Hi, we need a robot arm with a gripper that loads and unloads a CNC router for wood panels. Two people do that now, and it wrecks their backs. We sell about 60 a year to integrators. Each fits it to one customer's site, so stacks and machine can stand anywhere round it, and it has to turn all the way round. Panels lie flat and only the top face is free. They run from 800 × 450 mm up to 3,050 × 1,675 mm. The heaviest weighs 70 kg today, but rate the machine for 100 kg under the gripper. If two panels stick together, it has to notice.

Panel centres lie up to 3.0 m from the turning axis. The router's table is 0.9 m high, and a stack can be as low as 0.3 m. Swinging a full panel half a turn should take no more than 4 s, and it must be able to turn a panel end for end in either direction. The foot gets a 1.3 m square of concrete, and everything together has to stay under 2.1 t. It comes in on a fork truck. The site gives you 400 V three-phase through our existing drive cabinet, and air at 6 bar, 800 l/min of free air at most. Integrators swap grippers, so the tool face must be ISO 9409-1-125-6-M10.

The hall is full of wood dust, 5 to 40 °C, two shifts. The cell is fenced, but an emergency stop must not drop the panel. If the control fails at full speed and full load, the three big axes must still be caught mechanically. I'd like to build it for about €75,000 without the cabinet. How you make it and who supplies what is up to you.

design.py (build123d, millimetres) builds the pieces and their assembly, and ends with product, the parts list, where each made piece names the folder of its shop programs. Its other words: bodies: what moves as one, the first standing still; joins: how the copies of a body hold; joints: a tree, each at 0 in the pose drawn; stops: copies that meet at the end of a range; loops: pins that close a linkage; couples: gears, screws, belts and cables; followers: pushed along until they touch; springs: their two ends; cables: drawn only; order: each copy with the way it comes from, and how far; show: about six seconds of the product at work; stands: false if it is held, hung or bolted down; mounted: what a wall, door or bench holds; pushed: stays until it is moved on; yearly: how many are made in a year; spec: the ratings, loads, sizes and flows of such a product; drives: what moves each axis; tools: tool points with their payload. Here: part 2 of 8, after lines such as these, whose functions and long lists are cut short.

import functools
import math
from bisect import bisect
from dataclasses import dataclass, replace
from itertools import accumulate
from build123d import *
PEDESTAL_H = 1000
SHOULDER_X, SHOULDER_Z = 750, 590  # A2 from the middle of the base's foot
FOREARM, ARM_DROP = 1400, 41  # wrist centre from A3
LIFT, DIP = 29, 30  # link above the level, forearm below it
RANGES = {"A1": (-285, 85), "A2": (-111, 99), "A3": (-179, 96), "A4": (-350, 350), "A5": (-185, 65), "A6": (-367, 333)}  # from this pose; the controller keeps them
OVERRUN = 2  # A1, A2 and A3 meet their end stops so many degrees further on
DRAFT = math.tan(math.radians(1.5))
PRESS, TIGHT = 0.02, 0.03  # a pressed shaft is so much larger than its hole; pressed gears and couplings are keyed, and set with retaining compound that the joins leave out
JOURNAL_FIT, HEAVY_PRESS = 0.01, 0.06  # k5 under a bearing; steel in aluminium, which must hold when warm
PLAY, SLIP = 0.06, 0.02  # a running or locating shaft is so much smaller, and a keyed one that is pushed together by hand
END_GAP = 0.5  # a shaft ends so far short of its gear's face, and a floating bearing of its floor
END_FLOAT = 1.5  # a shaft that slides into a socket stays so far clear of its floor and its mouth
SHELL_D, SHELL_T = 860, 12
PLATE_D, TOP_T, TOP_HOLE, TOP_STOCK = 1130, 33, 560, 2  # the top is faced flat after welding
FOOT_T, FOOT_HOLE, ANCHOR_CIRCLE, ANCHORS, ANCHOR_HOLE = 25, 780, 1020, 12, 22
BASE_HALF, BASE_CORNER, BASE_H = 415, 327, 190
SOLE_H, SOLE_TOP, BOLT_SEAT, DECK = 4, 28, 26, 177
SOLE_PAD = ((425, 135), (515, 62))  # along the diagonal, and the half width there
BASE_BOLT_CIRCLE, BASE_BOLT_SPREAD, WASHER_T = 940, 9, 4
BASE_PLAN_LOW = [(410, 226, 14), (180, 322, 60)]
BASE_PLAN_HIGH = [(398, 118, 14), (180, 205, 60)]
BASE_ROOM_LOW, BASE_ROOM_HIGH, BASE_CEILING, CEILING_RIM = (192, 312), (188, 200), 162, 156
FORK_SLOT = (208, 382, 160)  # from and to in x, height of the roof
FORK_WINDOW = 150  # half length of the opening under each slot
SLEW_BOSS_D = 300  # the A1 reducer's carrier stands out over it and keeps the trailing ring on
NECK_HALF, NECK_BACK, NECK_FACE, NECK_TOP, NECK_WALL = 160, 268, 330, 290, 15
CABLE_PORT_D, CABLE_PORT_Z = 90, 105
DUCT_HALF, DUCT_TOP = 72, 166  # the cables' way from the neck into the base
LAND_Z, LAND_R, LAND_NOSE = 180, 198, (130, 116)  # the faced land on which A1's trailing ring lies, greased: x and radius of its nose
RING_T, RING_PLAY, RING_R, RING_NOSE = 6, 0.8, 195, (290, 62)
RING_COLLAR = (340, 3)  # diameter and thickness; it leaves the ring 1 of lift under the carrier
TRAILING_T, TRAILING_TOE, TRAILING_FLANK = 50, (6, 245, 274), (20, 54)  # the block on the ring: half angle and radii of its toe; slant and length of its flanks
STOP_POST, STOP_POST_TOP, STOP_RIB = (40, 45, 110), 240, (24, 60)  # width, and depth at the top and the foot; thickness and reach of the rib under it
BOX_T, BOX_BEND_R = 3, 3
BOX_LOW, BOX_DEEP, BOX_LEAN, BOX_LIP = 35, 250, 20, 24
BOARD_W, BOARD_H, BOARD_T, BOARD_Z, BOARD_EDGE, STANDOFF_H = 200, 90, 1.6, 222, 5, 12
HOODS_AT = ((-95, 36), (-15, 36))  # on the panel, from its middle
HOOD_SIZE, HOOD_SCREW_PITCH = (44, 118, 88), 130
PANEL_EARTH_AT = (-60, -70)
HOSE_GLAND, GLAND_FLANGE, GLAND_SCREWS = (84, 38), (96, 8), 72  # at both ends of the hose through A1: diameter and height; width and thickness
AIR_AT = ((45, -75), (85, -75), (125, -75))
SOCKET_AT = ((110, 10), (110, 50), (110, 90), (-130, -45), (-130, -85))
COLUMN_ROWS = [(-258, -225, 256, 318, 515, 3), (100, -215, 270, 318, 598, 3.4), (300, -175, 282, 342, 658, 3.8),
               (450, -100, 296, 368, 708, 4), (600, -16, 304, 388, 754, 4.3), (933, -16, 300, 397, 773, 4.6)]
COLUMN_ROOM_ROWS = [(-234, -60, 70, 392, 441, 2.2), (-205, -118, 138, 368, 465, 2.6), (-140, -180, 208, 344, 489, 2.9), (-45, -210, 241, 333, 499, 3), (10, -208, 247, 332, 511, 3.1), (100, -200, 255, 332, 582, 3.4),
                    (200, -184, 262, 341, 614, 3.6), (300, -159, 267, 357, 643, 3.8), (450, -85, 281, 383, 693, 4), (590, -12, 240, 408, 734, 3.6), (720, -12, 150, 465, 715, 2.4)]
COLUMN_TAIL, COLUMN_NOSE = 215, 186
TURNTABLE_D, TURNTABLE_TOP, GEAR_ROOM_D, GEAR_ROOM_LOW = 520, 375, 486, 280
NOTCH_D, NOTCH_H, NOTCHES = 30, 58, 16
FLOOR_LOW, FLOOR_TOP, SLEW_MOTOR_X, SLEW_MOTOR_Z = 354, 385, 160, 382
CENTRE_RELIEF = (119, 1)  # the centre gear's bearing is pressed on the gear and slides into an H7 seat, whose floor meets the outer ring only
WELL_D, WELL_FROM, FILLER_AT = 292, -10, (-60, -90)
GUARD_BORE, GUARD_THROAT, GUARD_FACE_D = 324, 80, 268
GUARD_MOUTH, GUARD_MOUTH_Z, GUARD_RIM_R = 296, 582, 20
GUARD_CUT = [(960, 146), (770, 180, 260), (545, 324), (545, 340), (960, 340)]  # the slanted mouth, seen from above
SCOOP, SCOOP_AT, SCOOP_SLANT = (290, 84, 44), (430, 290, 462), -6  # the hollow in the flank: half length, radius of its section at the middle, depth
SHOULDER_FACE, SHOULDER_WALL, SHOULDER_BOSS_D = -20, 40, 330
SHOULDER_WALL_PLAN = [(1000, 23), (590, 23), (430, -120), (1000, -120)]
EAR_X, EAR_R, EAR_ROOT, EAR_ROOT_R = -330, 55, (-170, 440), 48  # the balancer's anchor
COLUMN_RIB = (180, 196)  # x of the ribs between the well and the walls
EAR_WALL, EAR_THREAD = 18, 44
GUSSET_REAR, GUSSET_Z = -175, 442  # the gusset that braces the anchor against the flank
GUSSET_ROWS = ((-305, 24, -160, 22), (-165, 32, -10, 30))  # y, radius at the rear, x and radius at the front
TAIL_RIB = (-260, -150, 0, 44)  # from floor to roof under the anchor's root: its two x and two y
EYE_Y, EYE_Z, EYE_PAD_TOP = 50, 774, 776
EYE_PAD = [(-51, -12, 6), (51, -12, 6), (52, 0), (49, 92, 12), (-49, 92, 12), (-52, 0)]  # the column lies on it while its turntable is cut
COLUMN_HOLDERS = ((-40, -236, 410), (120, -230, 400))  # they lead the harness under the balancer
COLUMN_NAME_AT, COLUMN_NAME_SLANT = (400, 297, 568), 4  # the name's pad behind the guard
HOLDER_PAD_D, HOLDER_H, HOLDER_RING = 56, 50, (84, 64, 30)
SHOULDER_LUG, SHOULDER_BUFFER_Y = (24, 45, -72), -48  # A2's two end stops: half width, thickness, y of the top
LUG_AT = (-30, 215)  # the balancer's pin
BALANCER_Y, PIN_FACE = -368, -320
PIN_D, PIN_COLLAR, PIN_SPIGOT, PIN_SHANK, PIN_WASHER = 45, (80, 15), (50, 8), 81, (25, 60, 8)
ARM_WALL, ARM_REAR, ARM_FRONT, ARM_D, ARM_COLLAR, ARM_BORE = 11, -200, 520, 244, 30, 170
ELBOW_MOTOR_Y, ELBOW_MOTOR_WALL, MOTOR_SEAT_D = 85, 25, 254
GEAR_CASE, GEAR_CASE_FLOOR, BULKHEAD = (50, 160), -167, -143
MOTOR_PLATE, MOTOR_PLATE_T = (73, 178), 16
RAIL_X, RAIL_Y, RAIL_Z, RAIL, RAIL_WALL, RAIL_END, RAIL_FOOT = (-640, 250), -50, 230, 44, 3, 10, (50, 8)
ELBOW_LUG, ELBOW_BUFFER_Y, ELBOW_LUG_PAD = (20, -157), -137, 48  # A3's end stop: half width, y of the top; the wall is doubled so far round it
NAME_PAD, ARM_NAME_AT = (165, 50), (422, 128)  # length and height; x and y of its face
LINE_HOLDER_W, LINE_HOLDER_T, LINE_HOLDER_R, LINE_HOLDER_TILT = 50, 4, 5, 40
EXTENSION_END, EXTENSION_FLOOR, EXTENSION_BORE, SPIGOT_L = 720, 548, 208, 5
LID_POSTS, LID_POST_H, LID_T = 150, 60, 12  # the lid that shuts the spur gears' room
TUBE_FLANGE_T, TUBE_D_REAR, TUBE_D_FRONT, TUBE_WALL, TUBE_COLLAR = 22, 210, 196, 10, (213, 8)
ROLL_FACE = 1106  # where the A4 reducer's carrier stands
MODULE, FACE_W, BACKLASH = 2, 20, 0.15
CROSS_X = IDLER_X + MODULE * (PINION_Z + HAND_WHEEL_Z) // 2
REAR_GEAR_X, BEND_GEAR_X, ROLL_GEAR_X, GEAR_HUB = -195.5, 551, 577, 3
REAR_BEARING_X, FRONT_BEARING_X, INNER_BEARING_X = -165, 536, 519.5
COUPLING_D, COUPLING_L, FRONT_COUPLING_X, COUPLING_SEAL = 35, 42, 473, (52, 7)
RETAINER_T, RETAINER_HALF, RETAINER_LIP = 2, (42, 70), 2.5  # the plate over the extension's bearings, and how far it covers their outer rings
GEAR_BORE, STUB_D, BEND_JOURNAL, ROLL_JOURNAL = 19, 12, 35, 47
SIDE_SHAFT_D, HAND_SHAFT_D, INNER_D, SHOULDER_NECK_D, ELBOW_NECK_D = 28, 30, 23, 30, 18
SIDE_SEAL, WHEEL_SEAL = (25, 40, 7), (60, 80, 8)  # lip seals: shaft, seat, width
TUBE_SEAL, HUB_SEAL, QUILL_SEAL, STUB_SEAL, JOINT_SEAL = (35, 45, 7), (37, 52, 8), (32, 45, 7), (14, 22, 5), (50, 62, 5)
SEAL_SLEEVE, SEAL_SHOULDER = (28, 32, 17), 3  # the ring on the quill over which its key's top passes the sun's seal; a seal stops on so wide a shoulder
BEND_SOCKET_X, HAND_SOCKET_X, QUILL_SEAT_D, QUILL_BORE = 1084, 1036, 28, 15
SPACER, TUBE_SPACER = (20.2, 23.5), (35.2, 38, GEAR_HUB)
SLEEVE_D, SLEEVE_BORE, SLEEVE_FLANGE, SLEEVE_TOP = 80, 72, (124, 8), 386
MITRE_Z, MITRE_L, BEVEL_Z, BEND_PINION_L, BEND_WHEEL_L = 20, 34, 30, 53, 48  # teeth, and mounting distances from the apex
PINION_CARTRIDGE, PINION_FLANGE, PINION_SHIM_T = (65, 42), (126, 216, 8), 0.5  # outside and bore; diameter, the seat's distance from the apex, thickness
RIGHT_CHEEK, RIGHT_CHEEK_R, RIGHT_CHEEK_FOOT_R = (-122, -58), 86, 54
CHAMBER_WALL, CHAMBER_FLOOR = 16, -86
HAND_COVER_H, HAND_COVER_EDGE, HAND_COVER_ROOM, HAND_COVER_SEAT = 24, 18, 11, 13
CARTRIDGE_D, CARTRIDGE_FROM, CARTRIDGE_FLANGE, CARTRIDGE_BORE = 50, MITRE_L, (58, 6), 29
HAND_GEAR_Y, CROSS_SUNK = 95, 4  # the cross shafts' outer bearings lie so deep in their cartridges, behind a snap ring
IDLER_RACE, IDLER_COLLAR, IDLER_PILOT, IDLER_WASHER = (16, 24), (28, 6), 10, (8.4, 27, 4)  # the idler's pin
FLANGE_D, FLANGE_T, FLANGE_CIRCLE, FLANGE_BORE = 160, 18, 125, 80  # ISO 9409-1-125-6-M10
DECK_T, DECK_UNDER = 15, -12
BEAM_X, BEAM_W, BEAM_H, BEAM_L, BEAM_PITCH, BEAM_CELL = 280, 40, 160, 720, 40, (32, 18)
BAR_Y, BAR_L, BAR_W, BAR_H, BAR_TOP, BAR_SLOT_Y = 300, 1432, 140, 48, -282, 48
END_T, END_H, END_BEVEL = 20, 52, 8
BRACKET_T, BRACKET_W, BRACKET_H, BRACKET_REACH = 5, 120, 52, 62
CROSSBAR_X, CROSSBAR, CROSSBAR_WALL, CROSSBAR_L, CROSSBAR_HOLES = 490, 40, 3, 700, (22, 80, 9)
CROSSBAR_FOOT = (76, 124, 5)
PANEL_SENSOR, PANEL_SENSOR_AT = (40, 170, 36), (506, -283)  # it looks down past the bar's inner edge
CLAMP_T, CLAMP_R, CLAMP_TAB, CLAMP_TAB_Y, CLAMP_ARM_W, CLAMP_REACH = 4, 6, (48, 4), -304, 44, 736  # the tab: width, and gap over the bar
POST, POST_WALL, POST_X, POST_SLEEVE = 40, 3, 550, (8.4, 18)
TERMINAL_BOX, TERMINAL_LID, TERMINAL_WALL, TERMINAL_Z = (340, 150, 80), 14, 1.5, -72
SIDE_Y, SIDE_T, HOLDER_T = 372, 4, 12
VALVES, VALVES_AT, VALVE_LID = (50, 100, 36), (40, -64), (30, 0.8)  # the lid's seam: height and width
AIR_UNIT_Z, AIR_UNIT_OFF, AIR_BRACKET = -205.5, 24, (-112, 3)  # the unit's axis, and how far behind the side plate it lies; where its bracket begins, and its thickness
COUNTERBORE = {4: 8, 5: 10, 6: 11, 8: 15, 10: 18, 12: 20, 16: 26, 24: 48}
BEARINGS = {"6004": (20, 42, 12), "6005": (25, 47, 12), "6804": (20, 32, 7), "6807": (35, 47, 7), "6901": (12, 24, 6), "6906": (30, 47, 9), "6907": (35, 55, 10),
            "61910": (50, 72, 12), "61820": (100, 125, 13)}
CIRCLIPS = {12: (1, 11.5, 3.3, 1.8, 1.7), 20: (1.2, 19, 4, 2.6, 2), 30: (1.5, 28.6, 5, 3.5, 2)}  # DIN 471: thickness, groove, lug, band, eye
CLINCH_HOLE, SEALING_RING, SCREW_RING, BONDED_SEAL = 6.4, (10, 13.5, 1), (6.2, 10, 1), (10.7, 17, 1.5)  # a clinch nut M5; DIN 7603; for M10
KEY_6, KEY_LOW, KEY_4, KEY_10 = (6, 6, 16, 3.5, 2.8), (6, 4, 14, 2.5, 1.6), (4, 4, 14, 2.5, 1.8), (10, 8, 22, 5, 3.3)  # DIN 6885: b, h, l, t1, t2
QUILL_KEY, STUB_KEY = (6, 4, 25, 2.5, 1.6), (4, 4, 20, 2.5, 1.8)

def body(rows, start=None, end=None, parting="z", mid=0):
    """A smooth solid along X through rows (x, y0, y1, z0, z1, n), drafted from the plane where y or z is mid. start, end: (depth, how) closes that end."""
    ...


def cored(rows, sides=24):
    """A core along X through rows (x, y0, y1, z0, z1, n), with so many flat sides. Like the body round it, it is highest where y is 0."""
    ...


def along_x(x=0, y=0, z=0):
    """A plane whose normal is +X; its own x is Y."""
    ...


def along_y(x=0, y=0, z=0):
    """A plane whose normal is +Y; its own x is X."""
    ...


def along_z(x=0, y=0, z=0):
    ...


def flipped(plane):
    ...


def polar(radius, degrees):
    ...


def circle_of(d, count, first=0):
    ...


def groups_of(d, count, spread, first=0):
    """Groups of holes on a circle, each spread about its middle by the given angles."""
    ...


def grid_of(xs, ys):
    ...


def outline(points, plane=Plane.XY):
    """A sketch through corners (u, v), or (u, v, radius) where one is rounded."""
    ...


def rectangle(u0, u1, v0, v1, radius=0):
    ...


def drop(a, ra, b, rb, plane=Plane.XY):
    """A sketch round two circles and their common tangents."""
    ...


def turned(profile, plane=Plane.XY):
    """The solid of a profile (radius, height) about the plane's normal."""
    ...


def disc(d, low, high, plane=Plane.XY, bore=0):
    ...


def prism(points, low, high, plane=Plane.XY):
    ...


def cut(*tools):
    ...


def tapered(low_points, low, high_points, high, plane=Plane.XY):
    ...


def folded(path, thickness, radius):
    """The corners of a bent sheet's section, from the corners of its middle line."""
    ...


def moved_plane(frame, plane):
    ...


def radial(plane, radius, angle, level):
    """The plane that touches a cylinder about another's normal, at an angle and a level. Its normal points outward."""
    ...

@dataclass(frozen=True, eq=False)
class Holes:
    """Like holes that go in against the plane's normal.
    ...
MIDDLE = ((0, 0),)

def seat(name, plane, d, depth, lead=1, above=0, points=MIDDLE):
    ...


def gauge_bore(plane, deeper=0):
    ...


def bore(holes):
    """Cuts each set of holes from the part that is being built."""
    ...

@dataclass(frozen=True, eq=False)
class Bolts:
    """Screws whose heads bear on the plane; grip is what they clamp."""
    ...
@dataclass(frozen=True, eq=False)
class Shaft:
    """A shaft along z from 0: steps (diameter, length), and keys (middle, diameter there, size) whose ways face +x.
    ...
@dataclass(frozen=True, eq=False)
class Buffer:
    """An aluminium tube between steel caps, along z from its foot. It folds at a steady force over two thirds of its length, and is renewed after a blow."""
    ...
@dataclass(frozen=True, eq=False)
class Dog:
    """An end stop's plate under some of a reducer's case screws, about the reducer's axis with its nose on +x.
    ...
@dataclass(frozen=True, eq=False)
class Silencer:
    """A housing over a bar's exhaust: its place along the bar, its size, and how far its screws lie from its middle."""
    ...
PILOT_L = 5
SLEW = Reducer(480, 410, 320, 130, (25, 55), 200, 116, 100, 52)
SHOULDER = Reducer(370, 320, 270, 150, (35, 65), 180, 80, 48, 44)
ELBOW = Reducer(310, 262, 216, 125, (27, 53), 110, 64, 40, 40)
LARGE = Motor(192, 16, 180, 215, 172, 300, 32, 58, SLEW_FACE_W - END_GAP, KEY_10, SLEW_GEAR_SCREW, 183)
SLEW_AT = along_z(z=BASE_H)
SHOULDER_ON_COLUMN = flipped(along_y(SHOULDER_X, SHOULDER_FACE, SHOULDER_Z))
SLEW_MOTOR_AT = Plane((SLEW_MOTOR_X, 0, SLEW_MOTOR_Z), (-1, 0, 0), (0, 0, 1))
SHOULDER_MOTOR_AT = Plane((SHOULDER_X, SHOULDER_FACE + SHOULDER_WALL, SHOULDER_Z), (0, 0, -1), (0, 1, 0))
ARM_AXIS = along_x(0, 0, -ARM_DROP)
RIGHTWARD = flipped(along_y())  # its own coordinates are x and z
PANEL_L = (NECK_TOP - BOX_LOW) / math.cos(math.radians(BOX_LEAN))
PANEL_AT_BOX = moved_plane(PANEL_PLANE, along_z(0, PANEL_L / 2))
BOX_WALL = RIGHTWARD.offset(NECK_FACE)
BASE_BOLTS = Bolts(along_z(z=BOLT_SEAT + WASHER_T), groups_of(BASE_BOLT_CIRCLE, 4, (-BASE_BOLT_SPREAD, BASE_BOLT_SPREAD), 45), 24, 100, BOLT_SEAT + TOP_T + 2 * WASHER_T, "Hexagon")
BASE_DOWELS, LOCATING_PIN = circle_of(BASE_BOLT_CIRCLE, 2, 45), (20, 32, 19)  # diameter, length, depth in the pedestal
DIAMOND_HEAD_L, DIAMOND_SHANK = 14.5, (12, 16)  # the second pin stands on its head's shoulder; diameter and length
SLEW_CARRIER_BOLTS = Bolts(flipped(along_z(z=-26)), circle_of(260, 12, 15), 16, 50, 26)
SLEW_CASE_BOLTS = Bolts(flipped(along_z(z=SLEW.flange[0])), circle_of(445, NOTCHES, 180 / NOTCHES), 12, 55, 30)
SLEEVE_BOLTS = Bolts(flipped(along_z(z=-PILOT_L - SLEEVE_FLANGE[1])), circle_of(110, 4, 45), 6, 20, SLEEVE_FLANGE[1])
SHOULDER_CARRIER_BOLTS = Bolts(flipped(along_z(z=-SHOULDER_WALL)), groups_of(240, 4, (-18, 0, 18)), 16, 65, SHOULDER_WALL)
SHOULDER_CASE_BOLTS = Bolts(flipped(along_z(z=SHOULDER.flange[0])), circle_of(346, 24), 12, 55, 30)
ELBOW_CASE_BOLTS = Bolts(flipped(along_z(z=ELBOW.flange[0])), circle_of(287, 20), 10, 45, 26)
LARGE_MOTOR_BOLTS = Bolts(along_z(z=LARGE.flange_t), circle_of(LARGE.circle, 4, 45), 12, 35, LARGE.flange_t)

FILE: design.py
PIN_BOLTS = Bolts(along_z(z=PIN_SHANK + PIN_WASHER[2]), MIDDLE, 24, 140, PIN_SHANK + PIN_WASHER[2] + PIN_SPIGOT[1] + 2, "Hexagon")
PINS_AT = [flipped(along_y(EAR_X, PIN_FACE, SHOULDER_Z)), flipped(along_y(LUG_AT[0], PIN_FACE, LUG_AT[1]))]
MOTOR_PLATE_BOLTS = Bolts(flipped(ARM_AXIS.offset(ARM_REAR - MOTOR_PLATE_T)), grid_of((-63, 63), (-112, 0, 112)), 8, 30, MOTOR_PLATE_T)
MOTOR_PLATE_DOWELS = ((-63, -56), (63, 56))
EXTENSION_BOLTS = Bolts(ARM_AXIS.offset(EXTENSION_FLOOR + BONDED_SEAL[2]), circle_of(190, 12, 15), 10, 50, EXTENSION_FLOOR + BONDED_SEAL[2] - ARM_FRONT)  # their heads lie in oil; 28 kN each
RETAINER_BOLTS = Bolts(along_z(z=RETAINER_T), grid_of((-32, 32), (-60, 60)), 5, 10, RETAINER_T, "Button")
EXTENSION_DOWEL, SMALL_DOWEL_DEPTH = ((100, 0),), 10
TUBE_BOLTS = Bolts(ARM_AXIS.offset(EXTENSION_END + TUBE_FLANGE_T), groups_of(228, 4, (-27.5, -16.5, -5.5, 5.5, 16.5, 27.5), 45), 8, 40, TUBE_FLANGE_T)
GEAR_LID_AT = ARM_AXIS.offset(EXTENSION_FLOOR + LID_POST_H)
GEAR_LID_BOLTS = Bolts(along_z(z=LID_T + SCREW_RING[2]), circle_of(LID_POSTS, 4, 45), 6, 20, LID_T + SCREW_RING[2])
PINION_BOLTS = Bolts(along_z(z=sum(PINION_FLANGE[1:]) + PINION_SHIM_T), circle_of(112, 6, 30), 6, 20, PINION_FLANGE[2] + PINION_SHIM_T, "Button")
HAND_COVER_BOLTS = Bolts(RIGHTWARD.offset(HAND_COVER_SEAT - RIGHT_CHEEK[0]),
                         (*groups_of(2 * RIGHT_CHEEK_R - CHAMBER_WALL, 1, (-110, -40, 40, 110), 180),
                          *((CROSS_X + u, v) for u, v in groups_of(2 * RIGHT_CHEEK_FOOT_R - CHAMBER_WALL, 1, (-50, 50)))), 6, 25, HAND_COVER_SEAT)
IDLER_TOP = IDLER_COLLAR[1] + IDLER_RACE[1]
IDLER_BOLT = Bolts(along_z(z=IDLER_TOP + IDLER_WASHER[2]), MIDDLE, 8, 60, IDLER_TOP + IDLER_WASHER[2] + IDLER_PILOT + END_GAP)  # its thread goes through the cheek, and is set with thread sealant
LINE_HOLDER_BOLTS = Bolts(along_z(z=LINE_HOLDER_T), ((-14, 0), (14, 0)), 6, 16, LINE_HOLDER_T)
BOX_BOLTS = Bolts(BOX_WALL.offset(BOX_T), grid_of((-128, 128), (75, 200)), 8, 16, BOX_T)
GLAND_BOLTS = Bolts(along_z(z=GLAND_FLANGE[1]), ((0, -GLAND_SCREWS), (0, GLAND_SCREWS)), 8, 20, GLAND_FLANGE[1])
BOX_GLAND_AT, COLUMN_GLAND_AT = moved_plane(BOX_WALL, Plane((0, CABLE_PORT_Z, BOX_T), (0, 1, 0), (0, 0, 1))), along_z(z=FLOOR_TOP)
BOX_GLAND_BOLTS = replace(GLAND_BOLTS, length=25, grip=GLAND_FLANGE[1] + BOX_T).on(BOX_GLAND_AT)
RAIL_BOLTS = Bolts(along_z(z=RAIL_FOOT[1]), MIDDLE, 12, 25, RAIL_FOOT[1])
BOX_PANEL_BOLTS = Bolts(along_z(z=BOX_T), grid_of((-135, 0, 135), (-PANEL_L / 2 + 17, PANEL_L / 2 - 17)), 5, 10, BOX_T, "Button")
HOOD_BOLTS = Bolts(along_z(z=4), ((0, -HOOD_SCREW_PITCH / 2), (0, HOOD_SCREW_PITCH / 2)), 4, 14, 4)
BOARD_POINTS = grid_of((BOARD_EDGE - BOARD_W / 2, 0, BOARD_W / 2 - BOARD_EDGE), (BOARD_EDGE - BOARD_H / 2, BOARD_H / 2 - BOARD_EDGE))
BOARD_AT = moved_plane(BOX_WALL, along_z(0, BOARD_Z, STANDOFF_H))
BOARD_BOLTS = Bolts(BOARD_AT.offset(BOARD_T), BOARD_POINTS, 3, 6, BOARD_T)
EARTH_BOLTS = Bolts(along_z(z=BOLT_SEAT + 2), ((-210, -378),), 8, 16, 2)
BOX_EARTH_BOLTS = Bolts(BOX_WALL.offset(BOX_T + 2), ((-128, 140),), 6, 16, BOX_T + 2)

# ---------------------------------------------------------------- end stops
# At full speed, with the rated load stretched out, A1 brings 7.2 kJ, A2 3.7 and A3 1.2. The buffers take 9.4, 4.8 and 2.4 kJ, within 19, 14 and 11 degrees.
SLEW_BUFFER, SHOULDER_BUFFER, ELBOW_BUFFER = Buffer(50, 160, 4, 8, 12, 98), Buffer(40, 90, 4, 6, 10, 92), Buffer(32, 62, 3.5, 4.5, 8, 68)
SLEW_DOG = Dog(SLEW, SLEW_CASE_BOLTS, (-56.25, -33.75, -11.25, 11.25, 33.75, 56.25), 70, 15, (60, 236), (7, 262))
SHOULDER_DOG = Dog(SHOULDER, SHOULDER_CASE_BOLTS, (-37.5, -22.5, -7.5, 7.5, 22.5, 37.5), 75, 20, (42, 188), (13, 232), SHOULDER_BUFFER, 214)
ELBOW_DOG = Dog(ELBOW, ELBOW_CASE_BOLTS, (-45, -27, -9, 9, 27, 45), 55, 12, (50, 158), (14, 198), ELBOW_BUFFER, 183)
SLEW_DOG_AT, SHOULDER_DOG_AT, ELBOW_DOG_AT = 90, -37.5, 153  # angles on the column and on the link
SHOULDER_BUFFERS_AT = [SHOULDER_DOG.buffer_seat(SHOULDER_DOG_AT + LIFT - turn + side * OVERRUN, side, flipped(along_y(SHOULDER_X, SHOULDER_BUFFER_Y, SHOULDER_Z))) for turn, side in zip(RANGES["A2"], (1, -1))]
ELBOW_BUFFERS_AT = [ELBOW_DOG.buffer_seat(ELBOW_DOG_AT + LIFT + DIP + turn + side * OVERRUN, side, flipped(along_y(0, ELBOW_BUFFER_Y))) for turn, side in zip(RANGES["A3"], (-1, 1))]
# A1 turns more than once round, so its dog takes a trailing stop along until one of that stop's buffers meets a post. The stop rides on a ring about the A1 axis, which can't cock.
TRAILING_TRAVEL = (RANGES["A1"][1] - RANGES["A1"][0]) / 2 - 180 + OVERRUN + SLEW_DOG.nose[0] + TRAILING_TOE[0]
TRAILING_AT = along_z(z=LAND_Z + RING_T)


def on_flank(side, along):
    """A point of the trailing stop's flank, so far out from its toe."""
    return Vector(polar(TRAILING_TOE[2], side * TRAILING_TOE[0])) + Vector(polar(along, side * TRAILING_FLANK[0]))


SLEW_BUFFERS_AT = [Plane(on_flank(side, TRAILING_FLANK[1] / 2) + (0, 0, SLEW_BUFFER.d / 2 + 2), (0, 0, 1), (*polar(1, side * (TRAILING_FLANK[0] + 90)), 0)) for side in (1, -1)]

# ---------------------------------------------------------------- screws of the traverse
TOOL_BOLTS = Bolts(flipped(along_z(z=DECK_UNDER)), circle_of(FLANGE_CIRCLE, 6, 30), 10, 25, -DECK_UNDER)
TOOL_DOWEL = ((FLANGE_CIRCLE / 2, 0),)
DECK_BOLTS = Bolts(along_z(z=DECK_UNDER + 9), grid_of((-BEAM_X, BEAM_X), (-220, -30, 30, 220)), 8, 20, 9)
VALVE_PLATE_BOLTS = Bolts(along_z(z=DECK_UNDER + DECK_T), grid_of((-110, VALVES_AT[0], 150), (HOLDER_T / 2 - SIDE_Y, SIDE_Y - HOLDER_T / 2)), 6, 25, DECK_T)
SIDE_BOLTS = Bolts(along_z(z=SIDE_T), ((-127, -30), (-98, -85), (158, -45), (158, -100)), 6, 16, SIDE_T, "Button")
AIR_UNIT_BOLTS = replace(SIDE_BOLTS, points=grid_of((-98,), (AIR_UNIT_Z - 9.5, AIR_UNIT_Z + 9.5)), grip=SIDE_T + AIR_BRACKET[1])
VALVE_BOLTS = Bolts(along_z(z=VALVES[2]), grid_of((-18, 18), (-43, 43)), 4, 45, VALVES[2])
BRACKET_BOLTS = Bolts(along_x(BRACKET_T), grid_of((-42, 42), (38,)), 8, 16, BRACKET_T, "Button")
BLOCK_BOLTS = Bolts(along_z(z=9), ((-22, -BAR_SLOT_Y), (22, BAR_SLOT_Y)), 8, 20, 9)
TIE_BOLTS = Bolts(along_z(z=9), grid_of((0,), (-BAR_Y - BAR_SLOT_Y, -BAR_Y + BAR_SLOT_Y, BAR_Y - BAR_SLOT_Y, BAR_Y + BAR_SLOT_Y)), 8, 20, 9)
FOOT_BOLTS = Bolts(along_z(z=CROSSBAR_FOOT[2]), ((-29, -BAR_SLOT_Y), (29, BAR_SLOT_Y)), 8, 16, CROSSBAR_FOOT[2])
SENSOR_BOLTS = Bolts(flipped(along_z(z=-CROSSBAR_WALL)), ((0, -40), (0, 40)), 6, 16, CROSSBAR_WALL)
END_BOLTS = Bolts(along_x(END_T - 5), grid_of((-63, 63), (9, 39)), 5, 25, END_T - 5)
NEAR_SILENCER, FAR_SILENCER = Silencer(-605, (150, 82, 26), 62), Silencer(634, (120, 128, POST), 47)
CLAMP_BOLTS = Bolts(along_z(z=POST + CLAMP_T), MIDDLE, 8, 55, POST + CLAMP_T)
PANEL_SENSOR_BOLTS = Bolts(flipped(along_x(-PANEL_SENSOR[0] / 2 - CLAMP_T)), grid_of((CLAMP_TAB_Y - PANEL_SENSOR_AT[1],), (-11, -23)), 4, 14, CLAMP_T)
TERMINAL_BOLTS = Bolts(along_z(z=TERMINAL_WALL), grid_of((-135, 135), (-BEAM_PITCH, BEAM_PITCH)), 8, 12, TERMINAL_WALL)
LID_BOLTS = Bolts(along_z(z=TERMINAL_BOX[2]), grid_of((-152, 152), (-58, 58)), 5, 25, TERMINAL_LID, "Button")
HOSE_BOLTS = Bolts(flipped(along_z(z=-DECK_T)), circle_of(92, 4, 45), 6, 30, DECK_T)

# ---------------------------------------------------------------- shafts of the wrist drive
JOURNAL, GEAR_SEAT = BEARINGS["6004"][0] + JOURNAL_FIT, (GEAR_BORE - SLIP, FACE_W)
SIDE_SHAFT_X, FRONT_BEARING_FACE = REAR_GEAR_X + END_GAP, FRONT_BEARING_X + BEARINGS["6004"][2]
SHORT_SPACER, REAR_SPACER, LONG_SPACER = ((*SPACER, length) for length in (BEND_GEAR_X - FRONT_BEARING_FACE, REAR_BEARING_X - REAR_GEAR_X - FACE_W, ROLL_GEAR_X - FRONT_BEARING_FACE))
CROSS_SPACER = (*SPACER, SHORT_SPACER[2] + CROSS_SUNK)


def side_shaft(gear_x):
    """A drive shaft from the rear gear case to its pinion in the extension. At each end a screw clamps pinion, spacer and bearing against a collar, on which a seal runs."""
    rear, (start, end) = REAR_BEARING_X + BEARINGS["6004"][2], (BULKHEAD + 3, ARM_FRONT - 2 * SPIGOT_L)
    steps = (GEAR_SEAT, (JOURNAL, rear - SIDE_SHAFT_X - FACE_W), (SIDE_SEAL[0], start - rear), (SIDE_SHAFT_D, end - start), (SIDE_SEAL[0], FRONT_BEARING_X - end), (JOURNAL, gear_x - END_GAP - FRONT_BEARING_X), GEAR_SEAT)
    return Shaft(steps, tuple((x + FACE_W / 2 - SIDE_SHAFT_X, GEAR_BORE, KEY_6) for x in (REAR_GEAR_X, gear_x)), screws=(0, 1))


ROLL_SHAFT, BEND_SHAFT = side_shaft(ROLL_GEAR_X), side_shaft(BEND_GEAR_X)
REAR_COUPLING_X = REAR_GEAR_X + END_FLOAT
HAND_SHAFT_X = REAR_COUPLING_X + COUPLING_L - FACE_W
HAND_SHAFT_L = FRONT_COUPLING_X + FACE_W - HAND_SHAFT_X
HAND_SHAFT = Shaft(((GEAR_BORE + TIGHT, FACE_W), (HAND_SHAFT_D, HAND_SHAFT_L - 2 * FACE_W), (GEAR_BORE + TIGHT, FACE_W)), ((FACE_W / 2, GEAR_BORE, KEY_6), (HAND_SHAFT_L - FACE_W / 2, GEAR_BORE, KEY_6)))
INNER_X, INNER_SHOULDER = FRONT_COUPLING_X + COUPLING_L - FACE_W + END_GAP, INNER_BEARING_X + BEARINGS["6004"][2]
INNER_SHAFT = Shaft((GEAR_SEAT, (JOURNAL, INNER_SHOULDER - INNER_X - FACE_W), (INNER_D, HAND_SOCKET_X - INNER_SHOULDER)), ((FACE_W / 2, GEAR_BORE, KEY_6),),
                    socket=(STUB_D, 28), slot=STUB_KEY, clips=((INNER_BEARING_X - CIRCLIPS[20][0] - INNER_X, 20),))
# Two lip seals run on the A5 tube, one at each end of the spur gears' room. Their lands are ground a little under size, so that nothing is pressed over them.
BEND_BEARING_X, ROLL_BEARING_X = EXTENSION_FLOOR - BEARINGS["6807"][2], BEND_GEAR_X + FACE_W + GEAR_HUB
TUBE_SEAL_X, HUB_SEAL_X = BEND_BEARING_X - END_GAP - TUBE_SEAL[2], ROLL_BEARING_X + BEARINGS["6907"][2] + END_GAP
BEND_TUBE_X, BEND_SHOULDER_X, ROLL_TUBE_X = TUBE_SEAL_X - END_GAP, HUB_SEAL_X - END_GAP, HUB_SEAL_X + HUB_SEAL[2] + END_GAP

BEND_TUBE = Shaft(((TUBE_SEAL[0] - PLAY, BEND_BEARING_X - BEND_TUBE_X), (BEND_JOURNAL + JOURNAL_FIT, BEND_SHOULDER_X - BEND_BEARING_X), (HUB_SEAL[0] - PLAY, ROLL_TUBE_X - BEND_SHOULDER_X),
                   (HUB_SEAL[0], BEND_SOCKET_X - ROLL_TUBE_X)), ((BEND_GEAR_X + FACE_W / 2 - BEND_TUBE_X, BEND_JOURNAL, KEY_LOW),), INNER_D + 3, (QUILL_SEAT_D, 46), QUILL_KEY)
ROLL_HUB_END, ROLL_SEAT_L, SUN_FLOOR, SUN_BORE = EXTENSION_FLOOR + LID_POST_H + LID_T + 2, 24, ROLL_FACE - PILOT_L - 12, 33
ROLL_TUBE_END, SUN_SEAL_X, BULKHEAD_SEAL_X = SUN_FLOOR - 2 * END_GAP, SUN_FLOOR + END_GAP, ROLL_FACE - PILOT_L - 3 - WHEEL_SEAL[2]
ROLL_TUBE = Shaft(((ROLL_JOURNAL + 2 * PRESS, ROLL_HUB_END - ROLL_TUBE_X), (ROLL_JOURNAL + 3, ROLL_TUBE_END - ROLL_SEAT_L - ROLL_HUB_END), (ROLL_JOURNAL - SLIP, ROLL_SEAT_L)),
                  ((ROLL_SEAT_L / 2, ROLL_JOURNAL, KEY_LOW), (ROLL_TUBE_END - ROLL_TUBE_X - ROLL_SEAT_L / 2, ROLL_JOURNAL, KEY_LOW)), BEND_JOURNAL + 4)
# The quill carries the A5 pinion in two bearings, and the A6 stub in its bore. The A4 reducer's oil stands between two seals that run on it, and a third in its bore keeps the bevel gears' oil in the hub.
QUILL_X, QUILL_END = BEND_SOCKET_X - BEND_TUBE.socket[1] + END_FLOAT, FOREARM - MITRE_L - 2.5
QUILL_REAR_X, QUILL_FRONT_X = FOREARM - PINION_BOLTS.plane.origin.Z, FOREARM - BEND_PINION_L - BEARINGS["6005"][2]  # where its bearings begin
QUILL_JOURNAL_X, QUILL_SHOULDER_X, NEEDLE_SEAT = QUILL_REAR_X - 4, QUILL_REAR_X + BEARINGS["6906"][2], (16 - TIGHT, 10.5)
SLEEVE_X, SEAL_LAND = BEND_SOCKET_X + END_FLOAT, 10
QUILL = Shaft(((QUILL_SEAT_D - SLIP, SLEEVE_X - QUILL_X), (SEAL_SLEEVE[0] + PRESS, SEAL_SLEEVE[2]), (BEARINGS["6906"][0] - 0.5, QUILL_JOURNAL_X - SLEEVE_X - SEAL_SLEEVE[2]),
               (BEARINGS["6906"][0] + JOURNAL_FIT, QUILL_SHOULDER_X - QUILL_JOURNAL_X), (QUILL_SEAL[0] - PLAY, SEAL_LAND), (QUILL_SEAL[0], QUILL_FRONT_X - QUILL_SHOULDER_X - SEAL_LAND),
               (BEARINGS["6005"][0] + JOURNAL_FIT, QUILL_END - QUILL_FRONT_X)),
              ((BEND_SOCKET_X - QUILL_X - QUILL_KEY[2] / 2, QUILL_SEAT_D, QUILL_KEY), (FOREARM - BEND_PINION_L + 8 - QUILL_X, BEARINGS["6005"][0], KEY_LOW)),
              QUILL_BORE, NEEDLE_SEAT, recess=(BEARINGS["6901"][1], 9.5), seal=STUB_SEAL, clips=((QUILL_REAR_X - CIRCLIPS[30][0] - QUILL_X, 30),))
STUB_X, STUB_SHOULDER_X, STUB_RACE_X, STUB_END = HAND_SOCKET_X - INNER_SHAFT.socket[1] + END_FLOAT, QUILL_X + QUILL.recess[1], QUILL_END - NEEDLE_SEAT[1] - 2, FOREARM - 15
STUB_BEARING_X = STUB_SHOULDER_X - BEARINGS["6901"][2]
STUB = Shaft(((STUB_D - SLIP, QUILL_X - STUB_X), (STUB_D + JOURNAL_FIT, STUB_SHOULDER_X - QUILL_X), (STUB_SEAL[0] - PLAY, SEAL_LAND), (STUB_SEAL[0], STUB_RACE_X - STUB_SHOULDER_X - SEAL_LAND),
              (STUB_D, STUB_END - STUB_RACE_X)),
             ((HAND_SOCKET_X - STUB_X - STUB_KEY[2] / 2 - 2, STUB_D, STUB_KEY), (STUB_END - STUB_X - 9.5, STUB_D, KEY_4)),
             clips=tuple((x - CIRCLIPS[STUB_D][0] - STUB_X, STUB_D) for x in (STUB_BEARING_X, FOREARM - MITRE_L)))
CROSS_FROM, CARTRIDGE_END = 15, CARTRIDGE_FLANGE[1] - CHAMBER_FLOOR
# The outer bearing locates a cross shaft: the mitre gear's thrust, 290 N at most, goes through the shaft's collar and that bearing into the snap ring. The inner one floats.
CROSS_SPAN = (CARTRIDGE_FROM + BEARINGS["6804"][2], CARTRIDGE_END - CROSS_SUNK - BEARINGS["6804"][2])
CROSS_SHAFT = Shaft(((STUB_D, MITRE_L - CROSS_FROM), (JOURNAL, CROSS_SPAN[0] - MITRE_L), (23, CROSS_SPAN[1] - CROSS_SPAN[0]), (JOURNAL, HAND_GEAR_Y - END_GAP - CROSS_SPAN[1]), GEAR_SEAT),
                    ((9.5, STUB_D, KEY_4), (HAND_GEAR_Y - CROSS_FROM + FACE_W / 2, GEAR_BORE, KEY_6)), screws=(1,))
INPUT_END = Shaft(((STUB_D, MITRE_L - CROSS_FROM),), CROSS_SHAFT.keys[:1])  # of the A5 and A6 reducers

# ---------------------------------------------------------------- pedestal

TOP_HOLES = [BASE_BOLTS.clear(BOLT_SEAT + WASHER_T, BOLT_SEAT + WASHER_T + TOP_T),
             Holes("round pin", Plane.XY, BASE_DOWELS[:1], LOCATING_PIN[0], 20, "ream"), Holes("diamond pin", Plane.XY, BASE_DOWELS[1:], DIAMOND_SHANK[0], 20, "ream")]
FOOT_HOLES = [Holes("anchors", along_z(z=FOOT_T), circle_of(ANCHOR_CIRCLE, ANCHORS, 15), ANCHOR_HOLE, FOOT_T)]
SHELL_H = PEDESTAL_H - TOP_T - FOOT_T


def make_pedestal_foot():
    with BuildPart() as foot:
        with BuildSketch():
            Circle(PLATE_D / 2)
            Circle(FOOT_HOLE / 2, mode=Mode.SUBTRACT)
        extrude(amount=FOOT_T)
        bore(FOOT_HOLES)
    return foot.part


def make_pedestal_shell():
    with BuildPart() as shell:
        with BuildSketch():
            Circle(SHELL_D / 2)
            Circle(SHELL_D / 2 - SHELL_T, mode=Mode.SUBTRACT)
        extrude(amount=SHELL_H)
    return shell.part


def make_pedestal_top():
    with BuildPart() as top:
        with BuildSketch():
            Circle(PLATE_D / 2)
            Circle(TOP_HOLE / 2, mode=Mode.SUBTRACT)
        extrude(amount=-TOP_T)
        bore(TOP_HOLES)
    return top.part


# ---------------------------------------------------------------- base

def all_round(quarter):
    """A plan from the corners of its first quarter."""
    half = quarter + [(-x, y, r) for x, y, r in quarter[::-1]]
    return half + [(-x, -y, r) for x, y, r in half]


def sole_pads(low):
    (near, wide), (far, narrow) = SOLE_PAD
    plan = lambda less: [(x, side * (half - less), 16 - less) for x, half, side in ((near + less, wide, -1), (far - less, narrow, -1), (far - less, narrow, 1), (near + less, wide, 1))]
    pad = tapered(plan(1), low, plan(0), SOLE_H)
    return [pad.rotate(Axis.Z, angle) for angle in range(45, 360, 90)]


def fork_slots(reach):
    near, far, roof = FORK_SLOT
    lean = roof * DRAFT
    return [prism([(side * near, SOLE_TOP), (side * far, SOLE_TOP), (side * (far - lean), roof, 12), (side * (near + lean), roof, 12)], -reach, reach, RIGHTWARD) for side in (1, -1)]


def post_plans():
    """For each post a level plane whose x points the way its buffer strikes, from under the point where they meet."""
    tips = [Plane(Rot(0, 0, side * TRAILING_TRAVEL) * at.offset(SLEW_BUFFER.length).location) for at, side in zip(SLEW_BUFFERS_AT, (1, -1))]
    return [Plane((tip.origin.X, tip.origin.Y, 0), tip.z_dir, (0, 0, 1)) for tip in tips]


def stop_posts():
    width, top, foot = STOP_POST
    plan = lambda z, depth: rectangle((z - TRAILING_AT.origin.Z - 2) * DRAFT, depth, (z - STOP_POST_TOP) * DRAFT - width / 2, (STOP_POST_TOP - z) * DRAFT + width / 2, 4)
    behind_box = prism(rectangle(-BASE_HALF, BASE_HALF, -BASE_HALF, NECK_WALL - NECK_FACE), 0, NECK_TOP)
    return [tapered(plan(SOLE_TOP, foot), SOLE_TOP, plan(STOP_POST_TOP, top), STOP_POST_TOP, at) - behind_box for at in post_plans()]


def land(top):
    with BuildPart() as part:
        extrude(drop((0, 0), LAND_R, (LAND_NOSE[0], 0), LAND_NOSE[1], along_z(z=LAND_Z - 4)), top - LAND_Z + 4, dir=(0, 0, 1), taper=2)
    return part.part


@functools.cache
def base_outside():
    sole = [(BASE_HALF, BASE_CORNER, 20), (BASE_CORNER, BASE_HALF, 20)]
    lean = NECK_TOP * DRAFT
    with BuildPart() as base:
        add(tapered(all_round(sole), SOLE_H, all_round([(x - 1, y - 1, r) for x, y, r in sole]), SOLE_TOP))
        add(tapered(all_round(BASE_PLAN_LOW), SOLE_TOP, all_round(BASE_PLAN_HIGH), DECK))
        add([land(LAND_Z), disc(SLEW_BOSS_D, DECK, BASE_H)])
        add(tapered(rectangle(-NECK_HALF - lean, NECK_HALF + lean, -NECK_FACE, lean - NECK_BACK), SOLE_TOP, rectangle(-NECK_HALF, NECK_HALF, -NECK_FACE, -NECK_BACK), NECK_TOP))
        add(tapered(rectangle(-DUCT_HALF - lean, DUCT_HALF + lean, -NECK_BACK - NECK_WALL, 0), SOLE_TOP, rectangle(-DUCT_HALF, DUCT_HALF, -NECK_BACK - NECK_WALL, 0), DUCT_TOP))
        add(sole_pads(0) + stop_posts())
    return base.part


@functools.cache
def base_room():
    (x0, y0), (x1, y1) = BASE_ROOM_LOW, BASE_ROOM_HIGH
    half = NECK_HALF - 45
    with BuildPart() as room:
        add(tapered(rectangle(-x0, x0, -y0, y0, 40), SOLE_H, rectangle(-x1, x1, -y1, y1, 40), BASE_CEILING))
        cut(disc(2 * y0, CEILING_RIM, BASE_CEILING, bore=SLEW_BOSS_D))
        cut(*(prism(rectangle(-STOP_RIB[1], STOP_POST[2], -STOP_RIB[0] / 2, STOP_RIB[0] / 2), SOLE_TOP + 30, BASE_CEILING, at) for at in post_plans()))
        add(prism(rectangle(-half, half, NECK_WALL - NECK_FACE, -NECK_BACK - NECK_WALL, 8), SOLE_H, NECK_TOP - NECK_WALL))
        add(prism(rectangle(-half, half, -NECK_BACK - 2 * NECK_WALL, -y1 + 40), SOLE_H, SOLE_TOP + 30))
        add(prism(rectangle(-CABLE_PORT_D / 2 - 10, CABLE_PORT_D / 2 + 10, -NECK_BACK - 2 * NECK_WALL, -y1 + 40), SOLE_H, CABLE_PORT_Z + CABLE_PORT_D / 2))
    return room.part


def fork_windows():
    near, far, _ = FORK_SLOT
    return [prism(rectangle(side * (near + 12), side * (far - 12), -FORK_WINDOW, FORK_WINDOW, 30), SOLE_H, SOLE_TOP) for side in (1, -1)]


BASE_HOLES = [
    seat("reducer pilot", SLEW_AT, SLEW.pilot_d, BASE_H - BASE_CEILING),
    SLEW_CARRIER_BOLTS.on(SLEW_AT).sunk(2), SLEW_CARRIER_BOLTS.on(SLEW_AT).clear(),
    Holes("seats for washers", along_z(z=SOLE_TOP), BASE_BOLTS.points, COUNTERBORE[24], SOLE_TOP - BOLT_SEAT, "flat"), BASE_BOLTS.clear(WASHER_T, WASHER_T + BOLT_SEAT),
    Holes("locating pins", flipped(Plane.XY), tuple((x, -y) for x, y in BASE_DOWELS), 20, 15, "ream"),
    Holes("earth seat", along_z(z=SOLE_TOP), EARTH_BOLTS.points, 26, SOLE_TOP - BOLT_SEAT, "flat"), EARTH_BOLTS.tapped(BOLT_SEAT - SOLE_H),
    Holes("cable port", BOX_WALL, ((0, CABLE_PORT_Z),), CABLE_PORT_D, NECK_WALL), BOX_BOLTS.tapped(), BOX_EARTH_BOLTS.tapped(), BOX_GLAND_BOLTS.tapped(NECK_WALL), gauge_bore(along_y(0, 217, 165), 4)]


def make_base():
    with BuildPart() as base:
        add(base_outside())
        cut(base_room())
        cut(*fork_slots(BASE_HALF))
        cut(*fork_windows())
        bore(BASE_HOLES)
    return base.part


def make_trailing_ring():
    with BuildPart() as ring:
        with BuildSketch():
            add(drop((0, 0), RING_R, (RING_NOSE[0], 0), RING_NOSE[1]))
            Circle((SLEW_BOSS_D + RING_PLAY) / 2, mode=Mode.SUBTRACT)
        extrude(amount=RING_T)
    return ring.part


def make_trailing_collar():
    return make_ring(SLEW_BOSS_D + RING_PLAY, *RING_COLLAR)


TRAILING_HOLES = [SLEW_BUFFER.hole(at) for at in SLEW_BUFFERS_AT]


def make_trailing_stop():
    half = lambda side: [polar(TRAILING_TOE[1], side * TRAILING_TOE[0]), *(tuple(on_flank(side, along))[:2] for along in (0, TRAILING_FLANK[1]))]
    with BuildPart() as stop:
        extrude(outline(half(-1) + half(1)[::-1]), TRAILING_T, dir=(0, 0, 1))
        bore(TRAILING_HOLES)
    return stop.part


def dog_plate(dog):
    with BuildPart() as plate:
        with BuildSketch() as plan:
            for half, radius in (dog.foot, dog.nose):
                add(Circle(radius, mode=Mode.PRIVATE) & outline([(0, 0), polar(2 * radius, -half), (2 * radius, 0), polar(2 * radius, half)]))
            Circle(dog.reducer.body_d / 2 + 1, mode=Mode.SUBTRACT)
            fillet([plan.vertices().sort_by_distance((*polar(dog.foot[1], side * dog.nose[0]), 0))[0] for side in (1, -1)], 6)
        extrude(amount=dog.thickness)
        bore([dog.bolts().clear(0, dog.thickness)])
    return plate.part


def make_slew_dog():
    return dog_plate(SLEW_DOG)


def make_shoulder_dog():
    return dog_plate(SHOULDER_DOG)


def make_elbow_dog():
    return dog_plate(ELBOW_DOG)


SLEEVE_FROM = -PILOT_L - SLEEVE_FLANGE[1]
SLEEVE_OUTSIDE = [(SLEEVE_FLANGE[0] / 2, SLEEVE_FROM), (SLEEVE_FLANGE[0] / 2, -PILOT_L), (SLEEVE_D / 2, -PILOT_L), (SLEEVE_D / 2, SLEEVE_TOP - BASE_H - 3), (SLEEVE_D / 2 - 1, SLEEVE_TOP - BASE_H)]
SLEEVE_INSIDE = [(SLEEVE_BORE / 2 + 2, SLEEVE_TOP - BASE_H), (SLEEVE_BORE / 2, SLEEVE_TOP - BASE_H - 5), (SLEEVE_BORE / 2, SLEEVE_FROM + 5), (SLEEVE_BORE / 2 + 2, SLEEVE_FROM)]  # flared for the cables


def make_cable_sleeve():
    with BuildPart() as sleeve:
        add(turned(SLEEVE_OUTSIDE + SLEEVE_INSIDE))
        bore([SLEEVE_BOLTS.clear()])
    return sleeve.part


# ---------------------------------------------------------------- connection box

def box_corners(inward):
    """The box's section as (y, z): upper front, upper rear, lower rear and lower front corner, so far inside its faces."""
    top, low = NECK_TOP - inward, BOX_LOW + inward
    front = lambda z: -NECK_FACE - BOX_DEEP + (z - BOX_LOW) * math.tan(math.radians(BOX_LEAN)) + inward / math.cos(math.radians(BOX_LEAN))
    return [(front(top), top), (-NECK_FACE - inward, top), (-NECK_FACE - inward, low), (front(low), low)]


def box_path():
    corners = box_corners(BOX_T / 2)
    (y0, z0), (y1, z1), (dy, dz) = corners[0], corners[-1], polar(BOX_LIP, 90 - BOX_LEAN)
    return [(y0 - dy, z0 - dz), *corners, (y1 + dy, z1 + dz)]


BOX_HALF = NECK_HALF - BOX_T
BOX_CUTS = [Holes("cable port", BOX_WALL.offset(BOX_T), ((0, CABLE_PORT_Z),), CABLE_PORT_D, BOX_T), BOX_BOLTS.clear(), BOX_EARTH_BOLTS.clear(2), BOX_GLAND_BOLTS.clear(GLAND_FLANGE[1])]
BOX_HOLES = [Holes("standoffs", BOARD_AT.offset(BOX_T - STANDOFF_H), BOARD_POINTS, 4.2, BOX_T), Holes("clinch nuts", PANEL_AT_BOX, BOX_PANEL_BOLTS.points, CLINCH_HOLE, BOX_T)]


def make_box_wrap():
    with BuildPart() as wrap:
        extrude(outline(folded(box_path(), BOX_T, BOX_BEND_R), along_x()), BOX_HALF, both=True)
        bore(BOX_CUTS + BOX_HOLES)
    return wrap.part


def make_box_side():
    with BuildPart() as side:
        extrude(outline([(*corner, BOX_BEND_R + BOX_T) for corner in box_corners(0)]), BOX_T, dir=(0, 0, 1))
    return side.part


PANEL_HOLES = [Holes("earth stud", along_z(z=BOX_T), (PANEL_EARTH_AT,), 6, BOX_T), Holes("sockets and air inlets", along_z(z=BOX_T), SOCKET_AT + AIR_AT, 16.5, BOX_T),
               *(HOOD_BOLTS.on(along_z(u, v, BOX_T)).clear(HOOD_BOLTS.grip, HOOD_BOLTS.grip + BOX_T) for u, v in HOODS_AT)]


def make_connector_panel():
    with BuildPart() as panel:
        with BuildSketch():
            RectangleRounded(2 * NECK_HALF, PANEL_L - 6, 4)
            with Locations(*HOODS_AT):
                RectangleRounded(HOOD_SIZE[0] - 8, HOOD_SIZE[1] - 8, 3, mode=Mode.SUBTRACT)
        extrude(amount=BOX_T)
        bore([BOX_PANEL_BOLTS.clear(), *PANEL_HOLES])
    return panel.part


def make_resolver_board():
    with BuildPart() as board:
        with BuildSketch():
            Rectangle(BOARD_W, BOARD_H)
            with Locations(*BOARD_POINTS):
                Circle(1.6, mode=Mode.SUBTRACT)
        extrude(amount=BOARD_T)
    return board.part


# ---------------------------------------------------------------- column

TURNTABLE_LOW = BASE_H + SLEW.flange[1]
SHOULDER_AXIS = along_y(SHOULDER_X, 0, SHOULDER_Z)
GUARD_FLOOR = SHOULDER_FACE + SHOULDER_WALL + 3


def boss(d, length, plane):
    """A drafted pad whose face lies in the plane."""
    return turned([(0, 0), (d / 2, 0), (d / 2 + length * 0.1, -length), (0, -length)], plane)


def name_pad(face, depth):
    plan = lambda more: rectangle(-NAME_PAD[0] / 2 - more, NAME_PAD[0] / 2 + more, -NAME_PAD[1] / 2 - more, NAME_PAD[1] / 2 + more, 6 + more)
    return tapered(plan(depth / 4), -depth, plan(0), 0, face)


def lug_edge(face, half, top, behind=0):
    """The two ends (x, z) of the edge in which a buffer's seat meets the lug's top at y = top, or of a line so far behind it."""
    ahead = Vector(face.z_dir.X, 0, face.z_dir.Z).normalized()
    middle = face.origin - ahead * ((face.origin.Y - top) * DRAFT + behind)
    return [(end.X, end.Z) for end in (middle - face.x_dir * half, middle + face.x_dir * half)]


def stop_lug(corners, top, root):
    """A drafted block that stands out to the right of a casting, from y = root to y = top; its corners are (x, z)."""
    with BuildPart() as lug:
        extrude(outline([(*corner, 3) for corner in corners], RIGHTWARD.offset(-top)), root - top, dir=(0, 1, 0), taper=-math.degrees(math.atan(DRAFT)))
    return lug.part


def shoulder_lugs():
    half, thickness, top = SHOULDER_LUG
    return [stop_lug(lug_edge(face, half, top) + lug_edge(face, half, top, thickness)[::-1], top, 0) for face in SHOULDER_BUFFERS_AT]


def well(low, high):
    with BuildPart() as part:
        with BuildSketch(along_z((WELL_FROM + SLEW_MOTOR_X) / 2, 0, low)):
            SlotCenterToCenter(SLEW_MOTOR_X - WELL_FROM, WELL_D)
        extrude(amount=high - low)
    return part.part


def ear(less, y):
    return drop((EAR_X, SHOULDER_Z), EAR_R - less, EAR_ROOT, EAR_ROOT_R - less, RIGHTWARD.offset(-y))


def gusset(y, rear_r, front, front_r):
    return drop((GUSSET_REAR, GUSSET_Z), rear_r, (front, GUSSET_Z), front_r, RIGHTWARD.offset(-y))


def scoop(more=0):
    """A spindle that lies against the flank, so much larger than the hollow that it leaves."""
    (half, r, depth), (x, y, z) = SCOOP, SCOOP_AT
    axis = along_y(x, y + r - depth, z).rotated((0, -SCOOP_SLANT, 0))
    with BuildPart() as spindle:
        with BuildSketch(axis):
            with BuildLine():
                arc = ThreePointArc((-half - 2 * more, 0), (0, r + more), (half + 2 * more, 0))
                Line(arc @ 1, arc @ 0)
            make_face()
        revolve(axis=Axis(axis.origin, axis.x_dir))
    return spindle.part


@functools.cache
def column_outside():
    with BuildPart() as column:
        add(body(COLUMN_ROWS, (COLUMN_TAIL, "dome"), (COLUMN_NOSE, "y"), "y"))
        cut(prism(GUARD_CUT, TURNTABLE_TOP, 2 * SHOULDER_Z))
        fillet(column.edges(Select.NEW), GUARD_RIM_R)
        cut(scoop())
        add(turned([(0, TURNTABLE_LOW), (TURNTABLE_D / 2, TURNTABLE_LOW), (TURNTABLE_D / 2, TURNTABLE_TOP - 34), (TURNTABLE_D / 2 - 6, TURNTABLE_TOP - 20), (TURNTABLE_D / 2 - 60, TURNTABLE_TOP + 30), (0, TURNTABLE_TOP + 30)]))
        add(boss(SHOULDER_BOSS_D, 25, SHOULDER_ON_COLUMN))
        add(prism(EYE_PAD, EYE_PAD_TOP - 36, EYE_PAD_TOP, along_z(SHOULDER_X)))
        loft([ear(4, 25), ear(0, 0), ear(13, PIN_FACE)], ruled=True)
        loft([gusset(*row) for row in GUSSET_ROWS], ruled=True)
        add([boss(HOLDER_PAD_D, 60, flipped(along_y(*at))) for at in COLUMN_HOLDERS])
        add([*shoulder_lugs(), name_pad(along_y(*COLUMN_NAME_AT).rotated((0, 0, COLUMN_NAME_SLANT)), 20)])
    return column.part


def guard_mouth(top):
    r = GUARD_MOUTH / 2
    return turned([(0, GUARD_THROAT), (r + 80 * DRAFT, GUARD_THROAT), (r - (top - GUARD_THROAT - 80) * DRAFT, top), (0, top)], along_y(SHOULDER_X, 0, GUARD_MOUTH_Z))

@functools.cache
def column_room():
    """The cored room of the column, with the A1 motor's well and the A2 motor's guard."""
    with BuildPart() as room:
        add(cored(COLUMN_ROOM_ROWS))
        cut(scoop(14), prism(SHOULDER_WALL_PLAN, 0, 2 * SHOULDER_Z), disc(TURNTABLE_D + 10, 0, FLOOR_TOP), prism(rectangle(*COLUMN_RIB, -400, 400), 0, 2 * SHOULDER_Z),
            prism(rectangle(*TAIL_RIB), 0, 2 * SHOULDER_Z))
        add(well(FLOOR_TOP, 720))
        loft([ear(EAR_WALL, 5), ear(EAR_WALL + 10, PIN_FACE + PIN_SPIGOT[1] + 2 + EAR_THREAD)], ruled=True)
        add(turned([(0, GUARD_FLOOR), (GUARD_BORE / 2 - 8, GUARD_FLOOR), (GUARD_BORE / 2, GUARD_FLOOR + 8), (GUARD_BORE / 2, GUARD_THROAT), (GUARD_FACE_D / 2, GUARD_THROAT + 60), (0, GUARD_THROAT + 60)], SHOULDER_AXIS))
        add(guard_mouth(330))
    return room.part


def gear_room(rim):
    """The room under the column's floor; rim is the radius at its mouth."""
    return turned([(0, TURNTABLE_LOW), (rim, TURNTABLE_LOW), (rim, GEAR_ROOM_LOW + 6), (GEAR_ROOM_D / 2, GEAR_ROOM_LOW + 40), (GEAR_ROOM_D / 2, FLOOR_LOW - 4), (GEAR_ROOM_D / 2 - 4, FLOOR_LOW), (0, FLOOR_LOW)])


def pin_holes(plane, through=0):
    return [seat("balancer pin", plane, PIN_SPIGOT[0], PIN_SPIGOT[1] + 2), PIN_BOLTS.on(plane).tapped(through)]


def holder_hole(plane):
    return Holes("hose holder", plane, MIDDLE, 12, 20, "tap")


UNDER_TURNTABLE, UNDER_FLOOR = flipped(along_z(z=TURNTABLE_LOW)), flipped(along_z(z=FLOOR_LOW))
COLUMN_HOLES = [
    seat("A1 reducer", UNDER_TURNTABLE, SLEW.body_d, GEAR_ROOM_LOW + 10 - TURNTABLE_LOW), SLEW_CASE_BOLTS.on(SLEW_AT).tapped(),
    Holes("notches", UNDER_TURNTABLE, circle_of(TURNTABLE_D + 6, NOTCHES), NOTCH_D, NOTCH_H, "flat"),
    seat("centre gear bearing", UNDER_FLOOR, BEARINGS["61820"][1], BEARINGS["61820"][2]), Holes("relief over the inner ring", UNDER_FLOOR.offset(-BEARINGS["61820"][2]), MIDDLE, *CENTRE_RELIEF, "flat"),
    seat("sleeve seal", UNDER_FLOOR.offset(-BEARINGS["61820"][2] - CENTRE_RELIEF[1]), SLEEVE_D + 20, 10),
    Holes("sleeve", UNDER_FLOOR.offset(-BEARINGS["61820"][2] - 11), MIDDLE, SLEEVE_D + 6, 7),
    Holes("A1 motor face", SLEW_MOTOR_AT.offset(3), MIDDLE, MOTOR_SEAT_D, 3, "flat"), seat("A1 motor", SLEW_MOTOR_AT, LARGE.spigot_d, SLEW_MOTOR_Z - FLOOR_LOW),
    replace(LARGE_MOTOR_BOLTS.on(SLEW_MOTOR_AT).tapped(), depth=22),
    Holes("tap holes, drilled through", SLEW_MOTOR_AT, LARGE_MOTOR_BOLTS.points[::3], 10.3, SLEW_MOTOR_Z - FLOOR_LOW),  # the clamps go through two of them, whose screws are set in sealant
    Holes("A2 motor face", SHOULDER_MOTOR_AT.offset(3), MIDDLE, GUARD_FACE_D, 3, "flat"), seat("A2 reducer and motor", SHOULDER_ON_COLUMN, SHOULDER.pilot_d, SHOULDER_WALL),
    SHOULDER_CARRIER_BOLTS.on(SHOULDER_ON_COLUMN).clear(), LARGE_MOTOR_BOLTS.on(SHOULDER_MOTOR_AT).tapped(),
    *pin_holes(PINS_AT[0], EAR_THREAD), *(holder_hole(flipped(along_y(*at))) for at in COLUMN_HOLDERS), *(SHOULDER_BUFFER.hole(at) for at in SHOULDER_BUFFERS_AT), GLAND_BOLTS.on(COLUMN_GLAND_AT).tapped(),
    Holes("oil filler", along_z(z=FLOOR_TOP), (FILLER_AT,), 16, FLOOR_TOP - FLOOR_LOW, "thread", fine=1.5),
    Holes("eye seat", along_z(SHOULDER_X, EYE_Y, EYE_PAD_TOP), MIDDLE, 38, EYE_PAD_TOP - EYE_Z, "flat"), Holes("lifting eye", along_z(SHOULDER_X, EYE_Y, EYE_Z), MIDDLE, 16, 23, "thread"),
    gauge_bore(radial(Plane.XY, TURNTABLE_D / 2, 0, TURNTABLE_LOW + NOTCH_H + 8)), gauge_bore(along_x(COLUMN_ROWS[-1][0], 8, SHOULDER_Z), 2)]


def make_column():
    with BuildPart() as column:
        add(column_outside())
        cut(column_room())
        cut(gear_room(SLEW.body_d / 2 - 4))
        bore(COLUMN_HOLES)
    return column.part


PIN_FOOT = [(PIN_SPIGOT[0] / 2 - 1, -PIN_SPIGOT[1]), ((PIN_SPIGOT[0] - PLAY) / 2, 1 - PIN_SPIGOT[1]), ((PIN_SPIGOT[0] - PLAY) / 2, 0), (PIN_COLLAR[0] / 2, 0)]
